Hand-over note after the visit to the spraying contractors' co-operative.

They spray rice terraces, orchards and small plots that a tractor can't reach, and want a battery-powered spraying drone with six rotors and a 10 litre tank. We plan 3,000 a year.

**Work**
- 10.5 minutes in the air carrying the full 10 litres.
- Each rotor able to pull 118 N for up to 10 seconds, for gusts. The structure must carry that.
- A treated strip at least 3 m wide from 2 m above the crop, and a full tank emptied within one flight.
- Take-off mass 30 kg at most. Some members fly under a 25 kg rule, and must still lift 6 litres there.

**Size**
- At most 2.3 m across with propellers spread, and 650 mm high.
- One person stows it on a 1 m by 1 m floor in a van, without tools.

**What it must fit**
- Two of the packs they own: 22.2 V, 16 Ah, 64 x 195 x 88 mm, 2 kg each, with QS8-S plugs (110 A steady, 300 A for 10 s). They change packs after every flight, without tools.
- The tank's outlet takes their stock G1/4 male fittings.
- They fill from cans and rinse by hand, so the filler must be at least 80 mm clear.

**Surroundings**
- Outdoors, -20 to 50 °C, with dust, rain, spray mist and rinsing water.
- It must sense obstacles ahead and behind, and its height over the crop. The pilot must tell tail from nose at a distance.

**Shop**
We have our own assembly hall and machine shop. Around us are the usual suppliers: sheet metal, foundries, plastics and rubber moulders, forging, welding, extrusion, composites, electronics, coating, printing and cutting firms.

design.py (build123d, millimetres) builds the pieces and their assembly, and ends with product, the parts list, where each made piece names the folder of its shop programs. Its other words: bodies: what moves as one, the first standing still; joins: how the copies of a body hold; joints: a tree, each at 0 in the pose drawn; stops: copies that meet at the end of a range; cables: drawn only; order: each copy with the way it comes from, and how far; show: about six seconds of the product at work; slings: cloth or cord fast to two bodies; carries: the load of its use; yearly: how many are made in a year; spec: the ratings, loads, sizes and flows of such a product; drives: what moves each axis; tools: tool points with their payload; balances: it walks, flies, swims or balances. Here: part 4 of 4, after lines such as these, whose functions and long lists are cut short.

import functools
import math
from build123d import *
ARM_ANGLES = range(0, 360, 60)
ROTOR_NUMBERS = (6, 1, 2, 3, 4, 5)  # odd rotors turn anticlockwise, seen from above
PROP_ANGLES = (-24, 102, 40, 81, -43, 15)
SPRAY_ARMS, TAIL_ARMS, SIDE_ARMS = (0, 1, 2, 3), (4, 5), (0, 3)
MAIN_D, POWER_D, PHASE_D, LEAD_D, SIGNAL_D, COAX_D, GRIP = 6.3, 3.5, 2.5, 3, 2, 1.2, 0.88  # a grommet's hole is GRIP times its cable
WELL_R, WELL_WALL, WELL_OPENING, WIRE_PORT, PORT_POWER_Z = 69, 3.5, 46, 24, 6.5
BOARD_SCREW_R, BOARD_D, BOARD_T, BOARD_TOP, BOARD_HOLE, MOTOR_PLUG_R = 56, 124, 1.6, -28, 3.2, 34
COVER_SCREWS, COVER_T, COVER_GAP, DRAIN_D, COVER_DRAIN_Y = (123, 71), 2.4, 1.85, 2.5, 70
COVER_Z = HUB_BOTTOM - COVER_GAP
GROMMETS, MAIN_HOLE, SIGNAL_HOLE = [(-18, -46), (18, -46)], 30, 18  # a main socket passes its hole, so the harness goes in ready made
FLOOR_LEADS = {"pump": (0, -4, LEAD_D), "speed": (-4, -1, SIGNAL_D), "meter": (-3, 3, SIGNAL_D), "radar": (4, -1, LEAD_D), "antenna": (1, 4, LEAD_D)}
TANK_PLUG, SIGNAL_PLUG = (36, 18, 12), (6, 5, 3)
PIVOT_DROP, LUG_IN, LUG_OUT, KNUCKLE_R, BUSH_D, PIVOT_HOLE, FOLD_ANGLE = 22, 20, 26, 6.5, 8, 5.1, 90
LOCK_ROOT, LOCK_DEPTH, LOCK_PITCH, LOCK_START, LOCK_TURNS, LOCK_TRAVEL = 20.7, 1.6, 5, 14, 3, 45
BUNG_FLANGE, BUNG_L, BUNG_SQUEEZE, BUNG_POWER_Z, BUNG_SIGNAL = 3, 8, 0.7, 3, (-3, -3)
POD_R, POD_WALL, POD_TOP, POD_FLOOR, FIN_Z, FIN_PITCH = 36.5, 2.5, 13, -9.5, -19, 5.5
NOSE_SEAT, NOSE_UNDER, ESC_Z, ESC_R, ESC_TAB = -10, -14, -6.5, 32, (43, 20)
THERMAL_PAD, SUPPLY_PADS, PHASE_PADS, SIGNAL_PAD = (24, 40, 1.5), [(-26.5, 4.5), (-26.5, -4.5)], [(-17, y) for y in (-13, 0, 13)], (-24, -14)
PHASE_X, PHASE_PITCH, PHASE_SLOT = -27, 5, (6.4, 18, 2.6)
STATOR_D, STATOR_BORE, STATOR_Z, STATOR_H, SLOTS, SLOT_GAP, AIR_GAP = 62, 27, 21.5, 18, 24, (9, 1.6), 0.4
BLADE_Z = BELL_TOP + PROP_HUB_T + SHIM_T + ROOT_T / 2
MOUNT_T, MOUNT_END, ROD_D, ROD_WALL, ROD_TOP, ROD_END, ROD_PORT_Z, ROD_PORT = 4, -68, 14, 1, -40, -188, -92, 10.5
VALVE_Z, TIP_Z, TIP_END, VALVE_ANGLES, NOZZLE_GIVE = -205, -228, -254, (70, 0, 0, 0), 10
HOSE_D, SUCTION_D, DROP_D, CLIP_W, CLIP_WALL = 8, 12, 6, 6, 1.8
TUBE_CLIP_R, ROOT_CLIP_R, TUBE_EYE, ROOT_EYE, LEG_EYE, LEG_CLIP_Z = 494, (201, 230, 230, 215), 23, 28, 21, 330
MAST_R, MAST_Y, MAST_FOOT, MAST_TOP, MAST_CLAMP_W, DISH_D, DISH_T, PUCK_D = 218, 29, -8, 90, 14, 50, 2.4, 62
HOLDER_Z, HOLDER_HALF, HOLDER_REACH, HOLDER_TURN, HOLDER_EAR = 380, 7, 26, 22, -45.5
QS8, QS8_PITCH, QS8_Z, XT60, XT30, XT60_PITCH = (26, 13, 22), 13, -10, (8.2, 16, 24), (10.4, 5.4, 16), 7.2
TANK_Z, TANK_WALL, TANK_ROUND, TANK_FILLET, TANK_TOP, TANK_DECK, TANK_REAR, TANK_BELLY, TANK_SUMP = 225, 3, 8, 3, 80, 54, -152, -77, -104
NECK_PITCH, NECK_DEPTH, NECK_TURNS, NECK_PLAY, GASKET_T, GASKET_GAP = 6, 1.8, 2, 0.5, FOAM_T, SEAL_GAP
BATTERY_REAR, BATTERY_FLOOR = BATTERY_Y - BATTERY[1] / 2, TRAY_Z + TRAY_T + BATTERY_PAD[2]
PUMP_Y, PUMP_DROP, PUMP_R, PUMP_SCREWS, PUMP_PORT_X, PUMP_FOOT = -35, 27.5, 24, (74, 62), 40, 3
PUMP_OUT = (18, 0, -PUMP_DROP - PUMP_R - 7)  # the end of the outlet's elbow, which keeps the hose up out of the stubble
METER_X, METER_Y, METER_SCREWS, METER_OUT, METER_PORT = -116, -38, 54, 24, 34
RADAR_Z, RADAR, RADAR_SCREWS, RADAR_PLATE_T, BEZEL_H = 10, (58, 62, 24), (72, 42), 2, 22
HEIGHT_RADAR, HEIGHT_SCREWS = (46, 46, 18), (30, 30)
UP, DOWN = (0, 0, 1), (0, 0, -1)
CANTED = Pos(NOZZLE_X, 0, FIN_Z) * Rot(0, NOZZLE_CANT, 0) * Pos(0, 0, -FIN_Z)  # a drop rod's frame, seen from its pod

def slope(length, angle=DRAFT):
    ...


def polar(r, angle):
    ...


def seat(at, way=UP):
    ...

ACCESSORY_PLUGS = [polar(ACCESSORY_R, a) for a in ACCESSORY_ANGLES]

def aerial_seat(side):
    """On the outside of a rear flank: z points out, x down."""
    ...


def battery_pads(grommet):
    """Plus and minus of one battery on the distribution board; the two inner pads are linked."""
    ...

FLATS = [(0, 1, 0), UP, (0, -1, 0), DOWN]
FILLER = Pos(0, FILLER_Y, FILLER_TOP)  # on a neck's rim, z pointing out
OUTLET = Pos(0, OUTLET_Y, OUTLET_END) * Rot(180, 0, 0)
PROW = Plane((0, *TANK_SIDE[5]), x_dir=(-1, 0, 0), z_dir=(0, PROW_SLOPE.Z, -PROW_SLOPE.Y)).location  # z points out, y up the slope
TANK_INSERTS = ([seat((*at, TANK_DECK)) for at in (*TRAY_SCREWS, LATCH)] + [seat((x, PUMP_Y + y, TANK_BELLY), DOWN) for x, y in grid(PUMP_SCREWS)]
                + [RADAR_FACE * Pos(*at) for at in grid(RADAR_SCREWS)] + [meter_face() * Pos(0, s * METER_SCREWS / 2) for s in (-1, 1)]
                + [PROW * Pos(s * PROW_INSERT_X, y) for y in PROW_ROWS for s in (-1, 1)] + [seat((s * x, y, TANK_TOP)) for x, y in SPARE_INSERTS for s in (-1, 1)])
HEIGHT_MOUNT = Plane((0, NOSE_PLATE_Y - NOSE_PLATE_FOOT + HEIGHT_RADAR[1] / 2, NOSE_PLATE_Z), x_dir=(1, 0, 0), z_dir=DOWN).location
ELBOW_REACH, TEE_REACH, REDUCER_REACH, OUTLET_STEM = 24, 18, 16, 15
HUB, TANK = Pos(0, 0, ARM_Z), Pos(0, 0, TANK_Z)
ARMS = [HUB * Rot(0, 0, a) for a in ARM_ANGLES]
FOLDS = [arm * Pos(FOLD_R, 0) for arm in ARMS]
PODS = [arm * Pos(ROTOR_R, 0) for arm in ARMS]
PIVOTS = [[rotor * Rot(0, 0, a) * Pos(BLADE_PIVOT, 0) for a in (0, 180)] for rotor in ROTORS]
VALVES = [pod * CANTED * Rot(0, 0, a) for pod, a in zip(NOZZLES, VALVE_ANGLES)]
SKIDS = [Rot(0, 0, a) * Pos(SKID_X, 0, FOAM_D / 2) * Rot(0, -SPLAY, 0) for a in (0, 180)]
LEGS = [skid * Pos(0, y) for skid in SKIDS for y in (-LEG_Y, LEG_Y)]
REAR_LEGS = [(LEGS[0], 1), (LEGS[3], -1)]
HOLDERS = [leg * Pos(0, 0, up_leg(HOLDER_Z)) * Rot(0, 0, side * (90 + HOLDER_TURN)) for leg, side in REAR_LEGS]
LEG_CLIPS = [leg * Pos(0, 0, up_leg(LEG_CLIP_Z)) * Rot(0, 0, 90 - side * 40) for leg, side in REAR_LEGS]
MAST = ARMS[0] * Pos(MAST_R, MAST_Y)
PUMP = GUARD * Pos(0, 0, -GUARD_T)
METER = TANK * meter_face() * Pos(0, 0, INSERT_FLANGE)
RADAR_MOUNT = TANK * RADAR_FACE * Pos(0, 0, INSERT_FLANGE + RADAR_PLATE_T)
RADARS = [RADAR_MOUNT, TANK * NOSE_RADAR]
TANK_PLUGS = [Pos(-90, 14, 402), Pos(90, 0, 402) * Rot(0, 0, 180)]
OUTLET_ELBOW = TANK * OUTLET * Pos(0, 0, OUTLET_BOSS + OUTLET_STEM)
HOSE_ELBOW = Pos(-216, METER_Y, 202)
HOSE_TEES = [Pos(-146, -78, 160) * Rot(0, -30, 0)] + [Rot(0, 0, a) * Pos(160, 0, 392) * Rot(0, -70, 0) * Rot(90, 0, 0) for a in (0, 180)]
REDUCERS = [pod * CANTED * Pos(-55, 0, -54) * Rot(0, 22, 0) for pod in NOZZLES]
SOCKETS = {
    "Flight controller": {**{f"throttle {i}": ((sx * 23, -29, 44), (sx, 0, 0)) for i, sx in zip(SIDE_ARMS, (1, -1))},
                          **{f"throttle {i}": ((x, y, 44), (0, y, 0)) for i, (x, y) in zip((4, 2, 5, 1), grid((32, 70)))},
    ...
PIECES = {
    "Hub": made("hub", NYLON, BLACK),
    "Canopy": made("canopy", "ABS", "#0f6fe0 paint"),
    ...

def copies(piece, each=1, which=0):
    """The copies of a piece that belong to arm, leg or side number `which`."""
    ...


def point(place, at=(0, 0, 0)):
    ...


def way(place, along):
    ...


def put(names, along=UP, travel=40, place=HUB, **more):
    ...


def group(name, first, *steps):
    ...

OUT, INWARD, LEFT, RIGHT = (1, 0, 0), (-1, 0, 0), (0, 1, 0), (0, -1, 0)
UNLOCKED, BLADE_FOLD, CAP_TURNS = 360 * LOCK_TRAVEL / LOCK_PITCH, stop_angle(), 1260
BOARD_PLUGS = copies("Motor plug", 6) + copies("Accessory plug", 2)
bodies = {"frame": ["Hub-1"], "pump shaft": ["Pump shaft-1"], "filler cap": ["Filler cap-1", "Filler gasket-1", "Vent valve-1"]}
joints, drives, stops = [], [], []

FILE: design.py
joins = ([[name, "Hub-1", "press"] for name in copies("Canopy insert", 6)] + [[name, "Distribution board-1", "solder"] for name in BOARD_PLUGS]
         + [[f"{name}-1", "Controller plate-1", "glue"] for name in ("Flight controller", "Power module", "Receiver")]
         + [[f"{name}-1", "Hub-1", "glue"] for name in ("CAN hub", "Status lamp", "Status lens")]
         + [[name, "Tank-1", "press"] for name in copies("Tank insert", len(TANK_INSERTS))]
         + [[strap, name, "tie"] for strap in copies("Battery strap", 2) for name in copies("Battery", 2)]
         + [[name, f"Skid-{k + 1}", "press"] for k in (0, 1) for name in copies("Skid plug", 2, k) + copies("Skid sleeve", 2, k)]
         + [["Mast clamp-1", "Inner arm-1", "clamp"], ["Mast-1", "Mast clamp-1", "glue"], ["Mast dish-1", "Mast-1", "glue"],
            ["Satellite antenna-1", "Mast dish-1", "glue"], ["Mast grommet-1", "Mast-1", "press"],
            ["Vent valve-1", "Filler cap-1", "press"], ["Neck band-1", "Tank-1", "press"], ["Battery pad-1", "Battery plate-1", "glue"],
            ["Canopy seal-1", "Hub-1", "glue"], ["Cover seal-1", "Underside cover-1", "glue"], ["Outlet neck-1", "Tank-1", "weld"],
            ["Strainer-1", "Outlet cap-1", "weld"], ["Filler gasket-1", "Filler cap-1", "press"], ["Outlet gasket-1", "Outlet cap-1", "press"]])
# The main leads are soldered to their board and sockets on the bench, and each pod's leads to its controller, with the cable bung threaded on.
# Their plugs pass the cover and the arms, and the slit grommets follow. Nothing is soldered on the aircraft
order = [
    {"put": ["Hub-1"]}, put(copies("Canopy insert", 6)), put("Status lens-1"), put(["CAN hub-1", "Status lamp-1"]),
    *[step for k, side in enumerate((1, -1)) for step in (
        {"put": [f"Aerial socket-{k + 1}"], "path": [way(aerial_seat(side).location, (0, 0, -12.5)), [0, 0, 40]]},
        put(f"Aerial nut-{k + 1}", place=aerial_seat(side).location), put(f"Aerial-{k + 1}", place=aerial_seat(side).location))],
    group("board", "Distribution board-1", put(BOARD_PLUGS)), put("@board", DOWN, 60), put(copies("Board screw", 4), DOWN),
    group("cover", "Underside cover-1", put("Cover seal-1"), put([*copies("Grommet", 2), "Signal grommet-1"], DOWN)),
    put("@cover", DOWN), put(copies("Cover screw", 4), DOWN),
    put(copies("Leg seat", 4), DOWN), put(copies("Seat screw", 16), DOWN),
]
propellers, nozzles = [], []

for i, (n, arm, fold, pod) in enumerate(zip(ROTOR_NUMBERS, ARMS, FOLDS, PODS)):
    def own(piece, each=0):
        return copies(piece, each, i) if each else f"{piece}-{i + 1}"

    def fit(names, along=UP, travel=40, **more):
        return put(names, along, travel, arm, **more)

    sprays = i in SPRAY_ARMS
    lamp = own("Pod lens") if sprays else f"Tail pod lens-{TAIL_ARMS.index(i) + 1}"
    blades = copies("Propeller blade CCW" if n % 2 else "Propeller blade CW", 2, i // 2)
    outer, inner, washers, bushes, plugs = own("Bearing outer ring", 2), own("Bearing inner ring", 2), own("Friction washer", 4), own("Pivot bush", 2), own("Blind plug", 2)
    drags, tube_screws = own("Drag washer", 2), own("Tube screw", 2)
    bodies[f"arm {n}"] = ([own(p) for p in ("Fold spigot", "Arm tube", "Pod housing", "Pod cover", "Pod gasket", "Cable bung", "Phase grommet",
                                            "Thermal pad", "Speed controller", "Stator carrier", "Motor stator", "Tube pin", "Wave washer")]
                          + [lamp, *outer, *drags, *tube_screws, *own("Pod clamp screw", 4), *own("Pod nose screw", 2), *own("Controller screw", 2),
                             *own("Carrier screw", 4)])
    bodies[f"collar {n}"] = [own("Lock collar")]
    bodies[f"rotor {n}"] = ([own(p) for p in ("Rotor shaft", "Rotor bell", "Rotor ring", "Rotor magnets",
                                              "Bearing spacer", "Shaft washer", "Shaft screw", "Blade hub", "Clamp plate")]
                            + [*inner, *washers, *own("Hub screw", 4), *own("Blade bush", 2), *own("Blade bolt", 2)])
    across = (ARM_ANGLES[i] - PROP_ANGLES[i] + 270) % 360 - 180  # turns the propeller square to its arm
    # The forks are screwed on with their lugs down, so the arms fold downward until they hang plumb on their heels, just clear of the tank
    # The collar leaves its thread after four turns, and slides the rest of the way
    joints += [{"name": f"fold {n}", "type": "hinge", "on": "frame", "moves": f"arm {n}", "at": point(fold, (0, 0, -PIVOT_DROP)), "axis": way(arm, LEFT),
                "range": [0, FOLD_ANGLE], "after": {f"lock {n}": UNLOCKED, f"rotor {n}": across},
                "holds_by": [own("Lock collar"), own("Fold fork")]},
               {"name": f"lock {n}", "type": "screw", "on": f"arm {n}", "moves": f"collar {n}", "at": point(fold), "axis": way(arm, OUT),
                "pitch": LOCK_PITCH, "range": [0, UNLOCKED], "comes_out": True},
               {"name": f"rotor {n}", "type": "hinge", "on": f"arm {n}", "moves": f"rotor {n}", "at": point(pod, (0, 0, STATOR_Z)), "axis": UP}]
    drives.append({"joint": f"rotor {n}", "by": [own("Motor stator"), own("Rotor magnets")], "rated": 1.5, "peak": 3, "speed": 6200 * 6, "brake": False})
    stops.append({"joint": f"fold {n}", "at": FOLD_ANGLE, "between": [own("Fold spigot"), own("Fold fork")]})
    for letter, name, pivot, washer in zip("ab", blades, PIVOTS[i], washers[2:]):
        bodies[f"blade {n}{letter}"] = [name]
        joints.append({"name": f"blade {n}{letter}", "type": "hinge", "on": f"rotor {n}", "moves": f"blade {n}{letter}", "at": point(pivot, (0, 0, BLADE_Z)),
                       "axis": UP, "range": [-BLADE_FOLD, BLADE_FOLD], "holds_by": [washer, name]})
    # Two screws and their pin hold the tube; its bond takes up the play
    joins += ([[own(a), own(b), how] for a, b, how in (
        ("Root cap", "Inner arm", "press"), ("Arm tube", "Fold spigot", "glue"), ("Pod housing", "Arm tube", "clamp"), ("Pod cover", "Arm tube", "clamp"),
        ("Motor stator", "Stator carrier", "glue"), ("Rotor shaft", "Rotor bell", "press"), ("Rotor ring", "Rotor bell", "press"),
        ("Rotor magnets", "Rotor ring", "glue"), ("Cable bung", "Arm tube", "press"), ("Phase grommet", "Pod housing", "press"))]
        + [[name, own(host), "press"] for names, host in ((outer[:1], "Stator carrier"), (inner[1:], "Rotor shaft"), (bushes + plugs, "Fold fork")) for name in names])
    joins.append([lamp, own("Pod cover"), "glue"])
    slid_on = ["Mast clamp-1"] * (i == 0) + [own("Root hose clip")] * sprays
    joins += [[name, own("Inner arm"), "press"] for name in slid_on[-1:]]
    order += [
        group(f"inner arm {n}", own("Fold fork"), fit(bushes[0], LEFT), fit(bushes[1], RIGHT), fit(own("Inner arm"), INWARD, 70),
              *[fit(own("Fork screw", 8)[2 * k:2 * k + 2], flat) for k, flat in enumerate(FLATS)], fit(own("Pad screw", 2)),
              fit(plugs[0], LEFT), fit(plugs[1], RIGHT),
              *[fit(name, INWARD, 170) for name in slid_on + [own("Root cap")]]),
        fit(f"@inner arm {n}", OUT, 110), fit(own("Arm screw", 4)[:2]), fit(own("Arm screw", 4)[2:], DOWN),
        group(f"tube {n}", own("Arm tube"), fit(own("Tube pin"), LEFT)),
        group(f"outer arm {n}", own("Fold spigot"), fit(f"@tube {n}", OUT, 70), *[fit(names[k], side) for names in (tube_screws, drags) for k, side in enumerate((LEFT, RIGHT))]),
        fit(f"@outer arm {n}", DOWN, 60),
        fit(own("Pivot bolt"), LEFT, 70), fit(own("Pivot nut"), RIGHT), fit(own("Lock collar"), OUT, 340, lead=LOCK_PITCH, at=point(fold)),
        *[fit(own("Tube hose clip"), OUT, 190)] * sprays, fit(own("Cable bung"), OUT),
        group(f"bell {n}", own("Rotor bell"), fit(own("Rotor shaft"), UP, 50), fit(own("Rotor ring"), DOWN), fit(own("Rotor magnets"), DOWN),
              fit([outer[1], inner[1]], DOWN), fit(own("Bearing spacer"), DOWN)),
        group(f"housing {n}", own("Pod housing"), fit(own("Phase grommet"))),
        group(f"motor {n}", own("Stator carrier"), fit([outer[0], inner[0]], DOWN), fit(own("Wave washer")), fit(own("Motor stator")),
              fit(f"@housing {n}", DOWN), fit(own("Carrier screw", 4), DOWN), fit(f"@bell {n}", UP, 50), fit(own("Shaft washer"), DOWN),
              fit(own("Shaft screw"), DOWN), fit(own("Speed controller"), DOWN), fit(own("Controller screw", 2), DOWN)),
        group(f"pod cover {n}", own("Pod cover"), fit(own("Thermal pad")), fit(lamp), fit(own("Pod gasket"))),
        fit(f"@motor {n}"), fit(f"@pod cover {n}", DOWN), fit(own("Pod clamp screw", 4)), fit(own("Pod nose screw", 2), DOWN),
        fit(own("Port grommet"), INWARD, 10),
    ]
    propellers += [fit(names) for names in (own("Blade hub"), own("Hub screw", 4), own("Blade bush", 2), washers[:2], blades, washers[2:],
                                            own("Clamp plate"), own("Blade bolt", 2))]
    if sprays:
        bodies[f"arm {n}"] += [own(p) for p in ("Tube hose clip", "Nozzle mount", "Hose reducer")] + own("Mount spacer", 2) + own("Mount screw", 2)
        bodies[f"nozzle {n}"] = [own(p) for p in ("Drop rod", "Nozzle body", "Nozzle tip", "Nozzle screw")]
        # The rubber mount bends every way
        joints.append({"name": f"nozzle {n}", "type": "hinge", "on": f"arm {n}", "moves": f"nozzle {n}",
                       "at": point(pod * CANTED, (0, 0, (FIN_Z + ROD_TOP) / 2)), "axis": way(arm, LEFT),
                       "range": [-NOZZLE_GIVE, NOZZLE_GIVE], "flexes": own("Nozzle mount")})
        joins += [[own("Tube hose clip"), own("Arm tube"), "press"], [own("Drop rod"), own("Nozzle mount"), "press"],
                  [own("Nozzle body"), own("Drop rod"), "clamp"]]
        nozzles += [fit(names, DOWN, 60) for names in (own("Nozzle mount"), own("Mount spacer", 2), own("Mount screw", 2), own("Hose reducer"))]
        nozzles += [put(own("Drop rod"), DOWN, 60, VALVES[i]), put([own("Nozzle body"), own("Nozzle tip")], DOWN, 60, VALVES[i]), put(own("Nozzle screw"), LEFT, 20, VALVES[i])]

order += [put("Mast screw-1"), put("Mast nut-1", DOWN), put("Mast-1"), put("Mast dish-1"), put("Satellite antenna-1"), put("Mast grommet-1", DOWN)]
for k, leg_place in enumerate(LEGS):
    name = f"Leg-{k + 1}"
    joins += [[f"{clamp}-{k + 1}", name, "clamp"] for clamp in ("Leg seat", "Skid tee", "Tank bracket")]
    bracket_pin, seat_pin = copies("Leg pin", 2, k)
    joins += [[bracket_pin, name, "press"], [seat_pin, name, "press"]]
    steps = [put(f"Tank bracket-{k + 1}", UP, 230, leg_place), put(bracket_pin, RIGHT, 30, leg_place),
             put(copies("Bracket clamp screw", 2, k), RIGHT, 20, leg_place), put(f"Tank nut-{k + 1}", RIGHT, 20, leg_place)]
    for side, (rear, _) in enumerate(REAR_LEGS, 1):
        if rear is leg_place:
            joins += [[f"Plug holder-{side}", name, "clamp"], [f"Leg hose clip-{side}", name, "press"], [f"Main socket-{side}", f"Plug holder-{side}", "clamp"]]
            steps += [put(f"Leg hose clip-{side}", UP, 140, rear), put(f"Plug holder-{side}", UP, 90, rear),
                      put(f"Holder clamp screw-{side}", RIGHT, 20, HOLDERS[side - 1]),
                      put([f"Main socket-{side}", f"Battery plug-{side}"], UP, 45, rear), put(f"Socket clamp screw-{side}", RIGHT, 20, HOLDERS[side - 1])]
    order += [group(f"leg {k + 1}", name, *steps), put(f"@leg {k + 1}", DOWN, 60, leg_place), put(seat_pin, RIGHT, 30, leg_place),
              put(copies("Seat clamp screw", 2, k), RIGHT, 20, leg_place)]
for k, place in enumerate(SKIDS):
    ends = [put(f"{piece}-{2 * k + j + 1}", end, 210, place) for piece in ("Skid tee", "Skid sleeve", "Skid plug") for j, end in enumerate((RIGHT, LEFT))]
    order += [group(f"skid {k + 1}", f"Skid-{k + 1}", *ends, put(copies("Skid screw", 4, k), OUT, 40, place),
                    put(copies("Skid nut", 4, k), INWARD, 20, place)),
              put(f"@skid {k + 1}", DOWN, 50, place), put(copies("Tee clamp screw", 2, k), RIGHT, 20, place)]
order += [
    group("outlet", "Outlet cap-1", put("Outlet gasket-1"), put("Strainer-1"), put("Outlet elbow-1", DOWN)),
    group("filler", "Filler cap-1", put("Filler gasket-1", DOWN)),
    group("nose", "Nose plate-1", put("Height radar-1", DOWN), put(copies("Height radar screw", 4), UP, 15), put("Radar-2", LEFT), put("Radar bezel-2", LEFT),
          put(copies("Nose radar screw", 4), LEFT), put(copies("Nose radar nut", 4), RIGHT)),
    group("tank", "Tank-1", *[put(f"Tank insert-{k + 1}", UP, 20, place) for k, place in enumerate(TANK_INSERTS)], put("Outlet neck-1", DOWN),
          put("@nose", DOWN), put(copies("Nose plate screw", 4), UP, 15, PROW),
          put("@outlet", DOWN, 30, lead=NECK_PITCH, at=point(TANK * OUTLET)), put("Neck band-1", UP, 50),
          put("@filler", UP, 30, lead=NECK_PITCH, at=point(TANK * FILLER)),
          put("Cap tether-1", LEFT), put("Vent valve-1"), put("Tether screw-1", UP, 14),
          put("Pump guard-1", DOWN), put(["Pump-1", "Pump shaft-1"], DOWN), put(copies("Pump screw", 4), DOWN),
          put("Flow meter-1", place=METER), put(copies("Meter screw", 2), place=METER),
          put("Radar plate-1", RIGHT), put("Radar-1", RIGHT), put("Radar bezel-1", RIGHT), put(copies("Radar screw", 4), RIGHT),
          put("Battery plate-1"), put([*copies("Battery plate screw", 2), "Thumb screw-1"]), put("Battery pad-1")),
    {"put": ["@tank"], "path": [[0, 0, -5], [0, 400, 0]]},
    *[step for k in range(1, 5) for step in (group(f"tank bolt {k}", f"Tank bolt-{k}", put(f"Tank spacer-{k}", UP, 45)), put(f"@tank bolt {k}", DOWN, 48))],
    put(copies("Tank plug", 2), LEFT, 100),
    *nozzles, put("Hose elbow-1", INWARD), put("Hose tee-1", RIGHT, 100), put("Hose tee-2", OUT, 100), put("Hose tee-3", INWARD, 100),
    put("Controller plate-1"), put(copies("Plate screw", 4)), put(["Flight controller-1", "Power module-1", "Receiver-1"]),
    put("Canopy seal-1"), put("Canopy-1", UP, 60), put(copies("Canopy washer", 6)), put(copies("Canopy screw", 6)),
    {"put": copies("Battery", 2), "path": [[0, 0, 12], [0, -320, 0]]}, {"put": copies("Battery strap", 2), "in_place": "wound"}, *propellers,
]
joints += [{"name": "pump", "type": "hinge", "on": "frame", "moves": "pump shaft", "at": point(PUMP, (0, 0, -PUMP_DROP)), "axis": OUT},
           {"name": "filler", "type": "screw", "on": "frame", "moves": "filler cap", "at": point(TANK * FILLER), "axis": UP, "pitch": NECK_PITCH,
            "range": [0, CAP_TURNS], "comes_out": True}]
drives.append({"joint": "pump", "by": ["Pump-1", "Pump shaft-1"], "rated": 0.15, "peak": 0.3, "speed": 3000 * 6, "brake": False})


def run(place, *points, body="frame"):
    return [(body, (place * Pos(*at)).position) for at in points]


def cable(d, finish, *runs):
    """A cable along straight legs, whose corners are rounded as widely as the legs allow."""
    on, at = zip(*(corner for part in runs for corner in part))
    legs = [b - a for a, b in zip(at, at[1:])]
    turns = [0] + [slope(1, a.get_angle(b) / 2) for a, b in zip(legs, legs[1:])] + [0]
    radii = [leg.length / max(a + b, 0.05) for leg, a, b in zip(legs, turns, turns[1:])]
    cuts = [turn * min(radii[max(k - 1, 0):k + 1]) for k, turn in enumerate(turns)]
    through = []
    for k, leg in enumerate(legs):
        along = leg.normalized()
        ends = [(on[k], at[k] + along * cuts[k]), (on[k + 1], at[k + 1] - along * cuts[k + 1])]
        if leg.length - cuts[k] - cuts[k + 1] < 1:
            del ends[k < len(legs) - 1]
        through += [[body, point(FLOOR, place), way(FLOOR, along)] for body, place in ends]
    return {"d": d, "finish": finish, "through": through}


def plugged(unit, lead, *points):
    """From a unit's plug, through points in the hub."""
    return run(HUB * seat(*SOCKETS[unit][lead]), (0, 0, SIGNAL_PLUG[2])) + run(HUB, *points)


def through_floor(lead):
    x, y, _ = FLOOR_LEADS[lead]
    return run(HUB, (x, y, -73), (x, y, COVER_Z - 4), (x, y, 16))


def at_tank_plug(k, side, y):
    """Out of a connector under the hub: toward the grommet (side 1) or the tank (side -1)."""
    return run(TANK_PLUGS[k], (side * TANK_PLUG[0] / 2, y, 0), (side * (TANK_PLUG[0] / 2 + 22), y, 0))


# Rails
#   44.4 V: 78 A in a hover with a full tank, 108 A at the rotors' rated torque, 290 A at their peak, which the controllers allow for 10 s.
#   The two batteries in series, 8 AWG, through the QS8-S pairs (pulling one cuts every drive) to the distribution board.
#   No fuse is common to the rotors: each branch has its own
#   5 V, 5 A: the power module, on the board's left XT30 behind a 3 A fuse
#   12 V and 3.3 V, 0.1 A: made on each speed controller for its gate drivers, processor and lamp
# Drives
#   rotors 1 to 6, 18 A each at rated torque and 48 A at the peak: speed controller in the pod, 12 AWG from an XT60 behind a 60 A fuse, throttle lead from the
#   flight controller; three phase leads to the stator. Field-oriented control from one shunt, which also limits the current and trips the bridge; no encoder or brake
#   pump, 1.4 A: its own driver, on the right XT30 behind a 5 A fuse; its speed lead comes from the flight controller
# Sensors
#   flow meter, satellite antenna, receiver with two aerials, status lamp: flight controller; tail, nose and height radars: one bus to the CAN hub
FLOOR, PILOT, AMBER, SHEATH, RED_AND_BLACK = Location(), "Flight controller", "#c8862a plastic", "black rubber", ("#e0262c plastic", "black rubber")
cables = []
for i, (n, arm, fold, pod) in enumerate(zip(ROTOR_NUMBERS, ARMS, FOLDS, PODS)):
    def along_arm(y):
        """The wave in the inner arm is the slack for the fold, which draws 25 mm."""
        return (run(arm, (108, y, -6), *[(128 + 23 * k, y, (19 if 0 < k < 6 else 14) * (-1) ** k) for k in range(7)]) + run(fold, (-46, y, -6), (-20, y, -6))
                + run(fold, (40, y, -6), (200, y, -6), body=outer_arm))

    outer_arm, (sx, sy) = f"arm {n}", (math.copysign(1, v) for v in polar(1, ARM_ANGLES[i]))
    for finish, (x, y) in zip(RED_AND_BLACK, SUPPLY_PADS):
        pin = math.copysign(XT60_PITCH / 2, y)
        cables.append(cable(POWER_D, finish, run(arm, (MOTOR_PLUG_R, pin, BOARD_TOP + XT60[2]), (MOTOR_PLUG_R, pin, PORT_POWER_Z), (86, pin, PORT_POWER_Z)), along_arm(pin),
                            run(pod, (-60, y, BUNG_POWER_Z), (-32, y, BUNG_POWER_Z), (x, y, ESC_Z + BOARD_T), body=outer_arm)))
    if i in SIDE_ARMS:
        throttle = plugged(PILOT, f"throttle {i}", (sx * 33, -29, 44), (sx * 33, -42, 44), (sx * 33, -42, 0)) + run(arm, (52, 0, 0), (64, 0, 0), (92, 0, 0))
    else:
        throttle = plugged(PILOT, f"throttle {i}", (sx * 16, sy * 54, 44), (sx * 16, sy * 54, 18)) + run(arm, (46, 0, 16), (46, 0, 0), (92, 0, 0))
    cables.append(cable(SIGNAL_D, "#e8e8e0 plastic", throttle, along_arm(0),
                        run(pod, (-60, *BUNG_SIGNAL), (-31.8, *BUNG_SIGNAL), (-30, -11, -2), (*SIGNAL_PAD, ESC_Z + BOARD_T), body=outer_arm)))
    for k, pad in enumerate(PHASE_PADS, -1):
        cables.append(cable(PHASE_D, SHEATH, run(pod, (PHASE_X, k * PHASE_PITCH, STATOR_Z - 3), (PHASE_X, k * PHASE_PITCH, 6.5),
                                                 (*pad, 2), (*pad, ESC_Z + BOARD_T), body=outer_arm)))
    if i in SPRAY_ARMS:
        tee_place, clip = HOSE_TEES[1 + (sx < 0)], ROOT_CLIP_R[i]
        feed = (run(tee_place, (TEE_REACH, 0, 0)) + run(arm, (180, 0, -ROOT_EYE)) if i in SIDE_ARMS
                else run(tee_place, (0, 0, -sx * TEE_REACH), (0, 0, -sx * 90)) + run(arm, (170, -sx * 42, -66), (190, 0, -ROOT_EYE)))
        cables.append(cable(HOSE_D, AMBER, feed, run(arm, (clip, 0, -ROOT_EYE), (clip + 15, 0, -ROOT_EYE)), run(fold, (-60, 0, -35), (-40, 0, -35)),
                            run(fold, (50, 0, -35), (80, 0, -35), body=outer_arm),
                            run(arm, (TUBE_CLIP_R - 25, 0, -TUBE_EYE), body=outer_arm), run(REDUCERS[i], (-66, 0, 0), (-REDUCER_REACH, 0, 0), body=outer_arm)))
        cables.append(cable(DROP_D, AMBER, run(REDUCERS[i], (REDUCER_REACH, 0, 0), (REDUCER_REACH + 10, 0, 0), body=outer_arm),
                            run(pod * CANTED, (0, 0, ROD_PORT_Z - 7.2), (0, 0, ROD_PORT_Z - 17), (0, 0, ROD_END - 12), body=f"nozzle {n}")))

for sx, holder_place, clip_place, grommet_at, tee_place in zip((1, -1), HOLDERS, LEG_CLIPS, GROMMETS[::-1], HOSE_TEES[1:]):
    for finish, s, x, (px, py) in zip(RED_AND_BLACK, (-1, 1), (sx * 32 - 16, sx * 32 + 16), battery_pads(grommet_at)):
        pin, level = s * QS8_PITCH / 2 - HOLDER_REACH, COVER_Z - 28 + 4 * s * sx
        cables.append(cable(MAIN_D, finish, run(FLOOR, (x, BATTERY_REAR, BATTERY_FLOOR + 83), (x + sx * 18, sx * s * 7 - 134, 354)),
                            run(holder_place, (pin, 0, QS8_Z - QS8[2] - 38), (pin, 0, QS8_Z - QS8[2]))))
        cables.append(cable(MAIN_D, finish, run(holder_place, (pin, 0, QS8_Z + QS8[2]), (pin, 0, QS8_Z + QS8[2] + 18)),
                            run(HUB, (px, py, level), (px, py, COVER_Z - COVER_T), (px, py, BOARD_TOP - BOARD_T))))
    # The balance lead hangs loose in flight
    cables.append(cable(LEAD_D, "#a8383c plastic", run(FLOOR, (sx * 40, BATTERY_REAR, BATTERY_FLOOR + 6),
                                                       (sx * 42, -122, BATTERY_FLOOR + 8), (sx * 51, -156, BATTERY_FLOOR - 6))))
    riser = (run(HOSE_TEES[0], (TEE_REACH, 0, 0), (TEE_REACH + 18, 0, 0)) + run(FLOOR, (-66, -78, 138), (50, -78, 138), (72, -78, 138)) if sx > 0
             else run(HOSE_TEES[0], (0, 0, TEE_REACH), (0, 0, TEE_REACH + 10)))
    cables.append(cable(HOSE_D, AMBER, riser, run(FLOOR, (sx * 175, -85, 206), (sx * 174, -85, 240), (sx * 173, -84, 285)),
                        run(clip_place, (0, -LEG_EYE, -10), (0, -LEG_EYE, 10)),
                        run(tee_place, (0, 0, sx * 58), (0, 0, sx * TEE_REACH))))

LEFT_FLANK = [(-62, 136), (-180, 205), (-172, 260)]
cables += [
    # The suction hose passes over the folded arm's drop rod
    cable(SUCTION_D, AMBER, run(OUTLET_ELBOW, (-ELBOW_REACH, 0, 0), (-70, 0, 0)), run(FLOOR, (-130, 76, 80), (-192, 28, 131)),
          run(HOSE_ELBOW, (0, 0, -62), (0, 0, -ELBOW_REACH - 2), (0, 0, -ELBOW_REACH))),
    cable(SUCTION_D, AMBER, run(HOSE_ELBOW, (ELBOW_REACH, 0, 0)), run(METER, (METER_PORT + 18.4, 0, METER_OUT), (METER_PORT, 0, METER_OUT))),
    cable(SUCTION_D, AMBER, run(METER, (-METER_PORT, 0, METER_OUT), (-METER_PORT - 36, 0, METER_OUT)),
          run(PUMP, (-42, 88, -PUMP_DROP - 6), (PUMP_PORT_X, 88, -PUMP_DROP - 4), (PUMP_PORT_X, PUMP_R + 2, -PUMP_DROP))),
    cable(HOSE_D, AMBER, run(PUMP, PUMP_OUT, (-30, 0, PUMP_OUT[2])), run(HOSE_TEES[0], (0, 0, -82), (0, 0, -TEE_REACH))),
    cable(LEAD_D, SHEATH, run(PUMP, (-36, PUMP_R - 2, -PUMP_DROP), (-36, 45, -PUMP_DROP)), run(FLOOR, *[(x, 10, z) for x, z in LEFT_FLANK]),
          at_tank_plug(0, -1, -4)[::-1]),
    cable(LEAD_D, SHEATH, at_tank_plug(0, 1, -4), through_floor("pump"), run(HUB, (*ACCESSORY_PLUGS[0], 16), (*ACCESSORY_PLUGS[0], BOARD_TOP + XT30[2]))),
    cable(SIGNAL_D, SHEATH, run(PUMP, (-32, PUMP_R - 2, -PUMP_DROP), (-32, 49, -PUMP_DROP)), run(FLOOR, *[(x, 14, z) for x, z in LEFT_FLANK]),
          at_tank_plug(0, -1, 0)[::-1]),
    cable(SIGNAL_D, SHEATH, at_tank_plug(0, 1, 0), through_floor("speed"), plugged(PILOT, "speed", (-8, -60, 44), (-8, -60, 20))[::-1]),
    # The meter's lead turns up the flank at once, clear of the folded arm's nozzle
    cable(SIGNAL_D, SHEATH, run(METER, (0, 21, 20), (0, 30, 20), (34, 30, 17)), run(FLOOR, *[(x, 18, z) for x, z in LEFT_FLANK[1:]]), at_tank_plug(0, -1, 4)[::-1]),
    cable(SIGNAL_D, SHEATH, at_tank_plug(0, 1, 4), through_floor("meter"), plugged(PILOT, "meter", (-8, 60, 44), (-8, 60, 20))[::-1]),
    cable(LEAD_D, SHEATH, run(RADAR_MOUNT, (RADAR[0] / 2 + 1, 0, 4), (54, 0, 4)),
          run(FLOOR, (100, -152, 220), (145, -124, 184), (178, -94, 196), (180, -88, 290), (176, -40, 372)), at_tank_plug(1, -1, 3)[::-1]),
    cable(LEAD_D, SHEATH, run(RADARS[1], (RADAR[0] / 2 + 1, 0, 4), (58, 0, 4)), run(TANK * HEIGHT_MOUNT, (58, -10, 8), (HEIGHT_RADAR[0] / 2, -10, 8))),
    cable(LEAD_D, SHEATH, run(TANK * HEIGHT_MOUNT, (HEIGHT_RADAR[0] / 2, 0, 8), (70, 0, 8)),
          run(FLOOR, (70, 178, 146), (112, 178, 182), (178, 104, 196), (180, 88, 290), (176, 40, 372)), at_tank_plug(1, -1, -3)[::-1]),
    cable(LEAD_D, SHEATH, at_tank_plug(1, 1, 0), through_floor("radar"), plugged("CAN hub", "radar", (14, 124, 40), (12, 64, 40), (12, 60, 20))[::-1]),
    cable(LEAD_D, SHEATH, run(MAST, (0, 0, MAST_TOP + DISH_T), (0, 0, -14), (0, 0, -34)), run(HUB, (172, 18, -54), (60, 8, -56)), through_floor("antenna"),
          plugged(PILOT, "antenna", (8, 60, 44), (8, 60, 20))[::-1]),
    cable(LEAD_D, SHEATH, plugged("Power module", "battery", (-38, 41, 42), (-38, 41, 19), (*ACCESSORY_PLUGS[1], 10), (*ACCESSORY_PLUGS[1], BOARD_TOP + XT30[2]))),
    *[cable(SIGNAL_D, SHEATH, plugged(unit, lead, (sx * 38, 14, 66)), plugged(PILOT, lead, (sx * 14, 24, 66))[::-1])
      for unit, lead, sx in (("Receiver", "radio", 1), ("Power module", "supply", -1))],
    cable(SIGNAL_D, SHEATH, plugged(PILOT, "CAN", (0, 124, 44)), plugged("CAN hub", "CAN")),
    cable(SIGNAL_D, SHEATH, plugged(PILOT, "lamp", (0, -95, 44), (0, -122, 18)), plugged("Status lamp", "lamp")),
    *[cable(COAX_D, SHEATH, plugged("Receiver", f"aerial {sx}", (43.5 + 3.5 * sx, -66, 40), (sx * 80, -74, 37)),
            run(HUB * aerial_seat(sx).location, (-30, 0, -15), (-22, 0, -15), (0, 0, -15), (0, 0, -8)))
      for sx in (1, -1)],
]


def each_arm(joint, value):
    return {joint.format(n): value for n in ROTOR_NUMBERS}


PARKED = {name: value for joint in joints for name, value in joint.get("after", {}).items() if name.startswith("rotor")}

product = {
    "name": "Agricultural spraying hexacopter drone, 10 L",
    "yearly": 3000,
    "pieces": PIECES, "bodies": bodies, "joins": joins, "joints": joints, "stops": stops, "drives": drives, "cables": cables, "order": order,
    "slings": [["Cap tether-1", "frame", "filler cap"]],
    "balances": True,
    "tools": [{"on": "Tank-1", "at": [0, 40, TANK_Z - 10], "payload_kg": 10}],
    "carries": [{"on": ["Tank-1"], "newtons": 100}],
    "show": [
        {"light": True, "seconds": 0.3},
        {"move": {**{f"rotor {n}": PARKED[f"rotor {n}"] + (1440 if n % 2 else -1440) for n in ROTOR_NUMBERS}, "pump": 1440}, "seconds": 3},
        {"move": {**each_arm("blade {}a", 85), **each_arm("blade {}b", -85), **each_arm("lock {}", UNLOCKED)}, "seconds": 1.5},
        {"move": each_arm("fold {}", FOLD_ANGLE), "seconds": 1.5},
    ],
    # The flow is given from the filler to the outlet; from there the hoses carry it through pump and meter to the nozzles
    "spec": {"grams": 16500, "volts": 44.4, "watts": 2900, "run_hours": 0.175, "use": "outdoor", "celsius": [-20, 50],
             "rpm": 3900, "mates": [["Outlet cap-1", "G1/4"]], "loads": [{"on": "Pod housing-1", "newtons": 118, "way": UP, "at": point(PODS[0], (0, 0, POD_TOP))}],
             "flows": [{"of": "water", "bar": 0.03, "in": point(TANK * FILLER, (0, 0, -20)), "out": point(OUTLET_ELBOW, (2 - ELBOW_REACH, 0, 0)), "bore": 8}]},
}
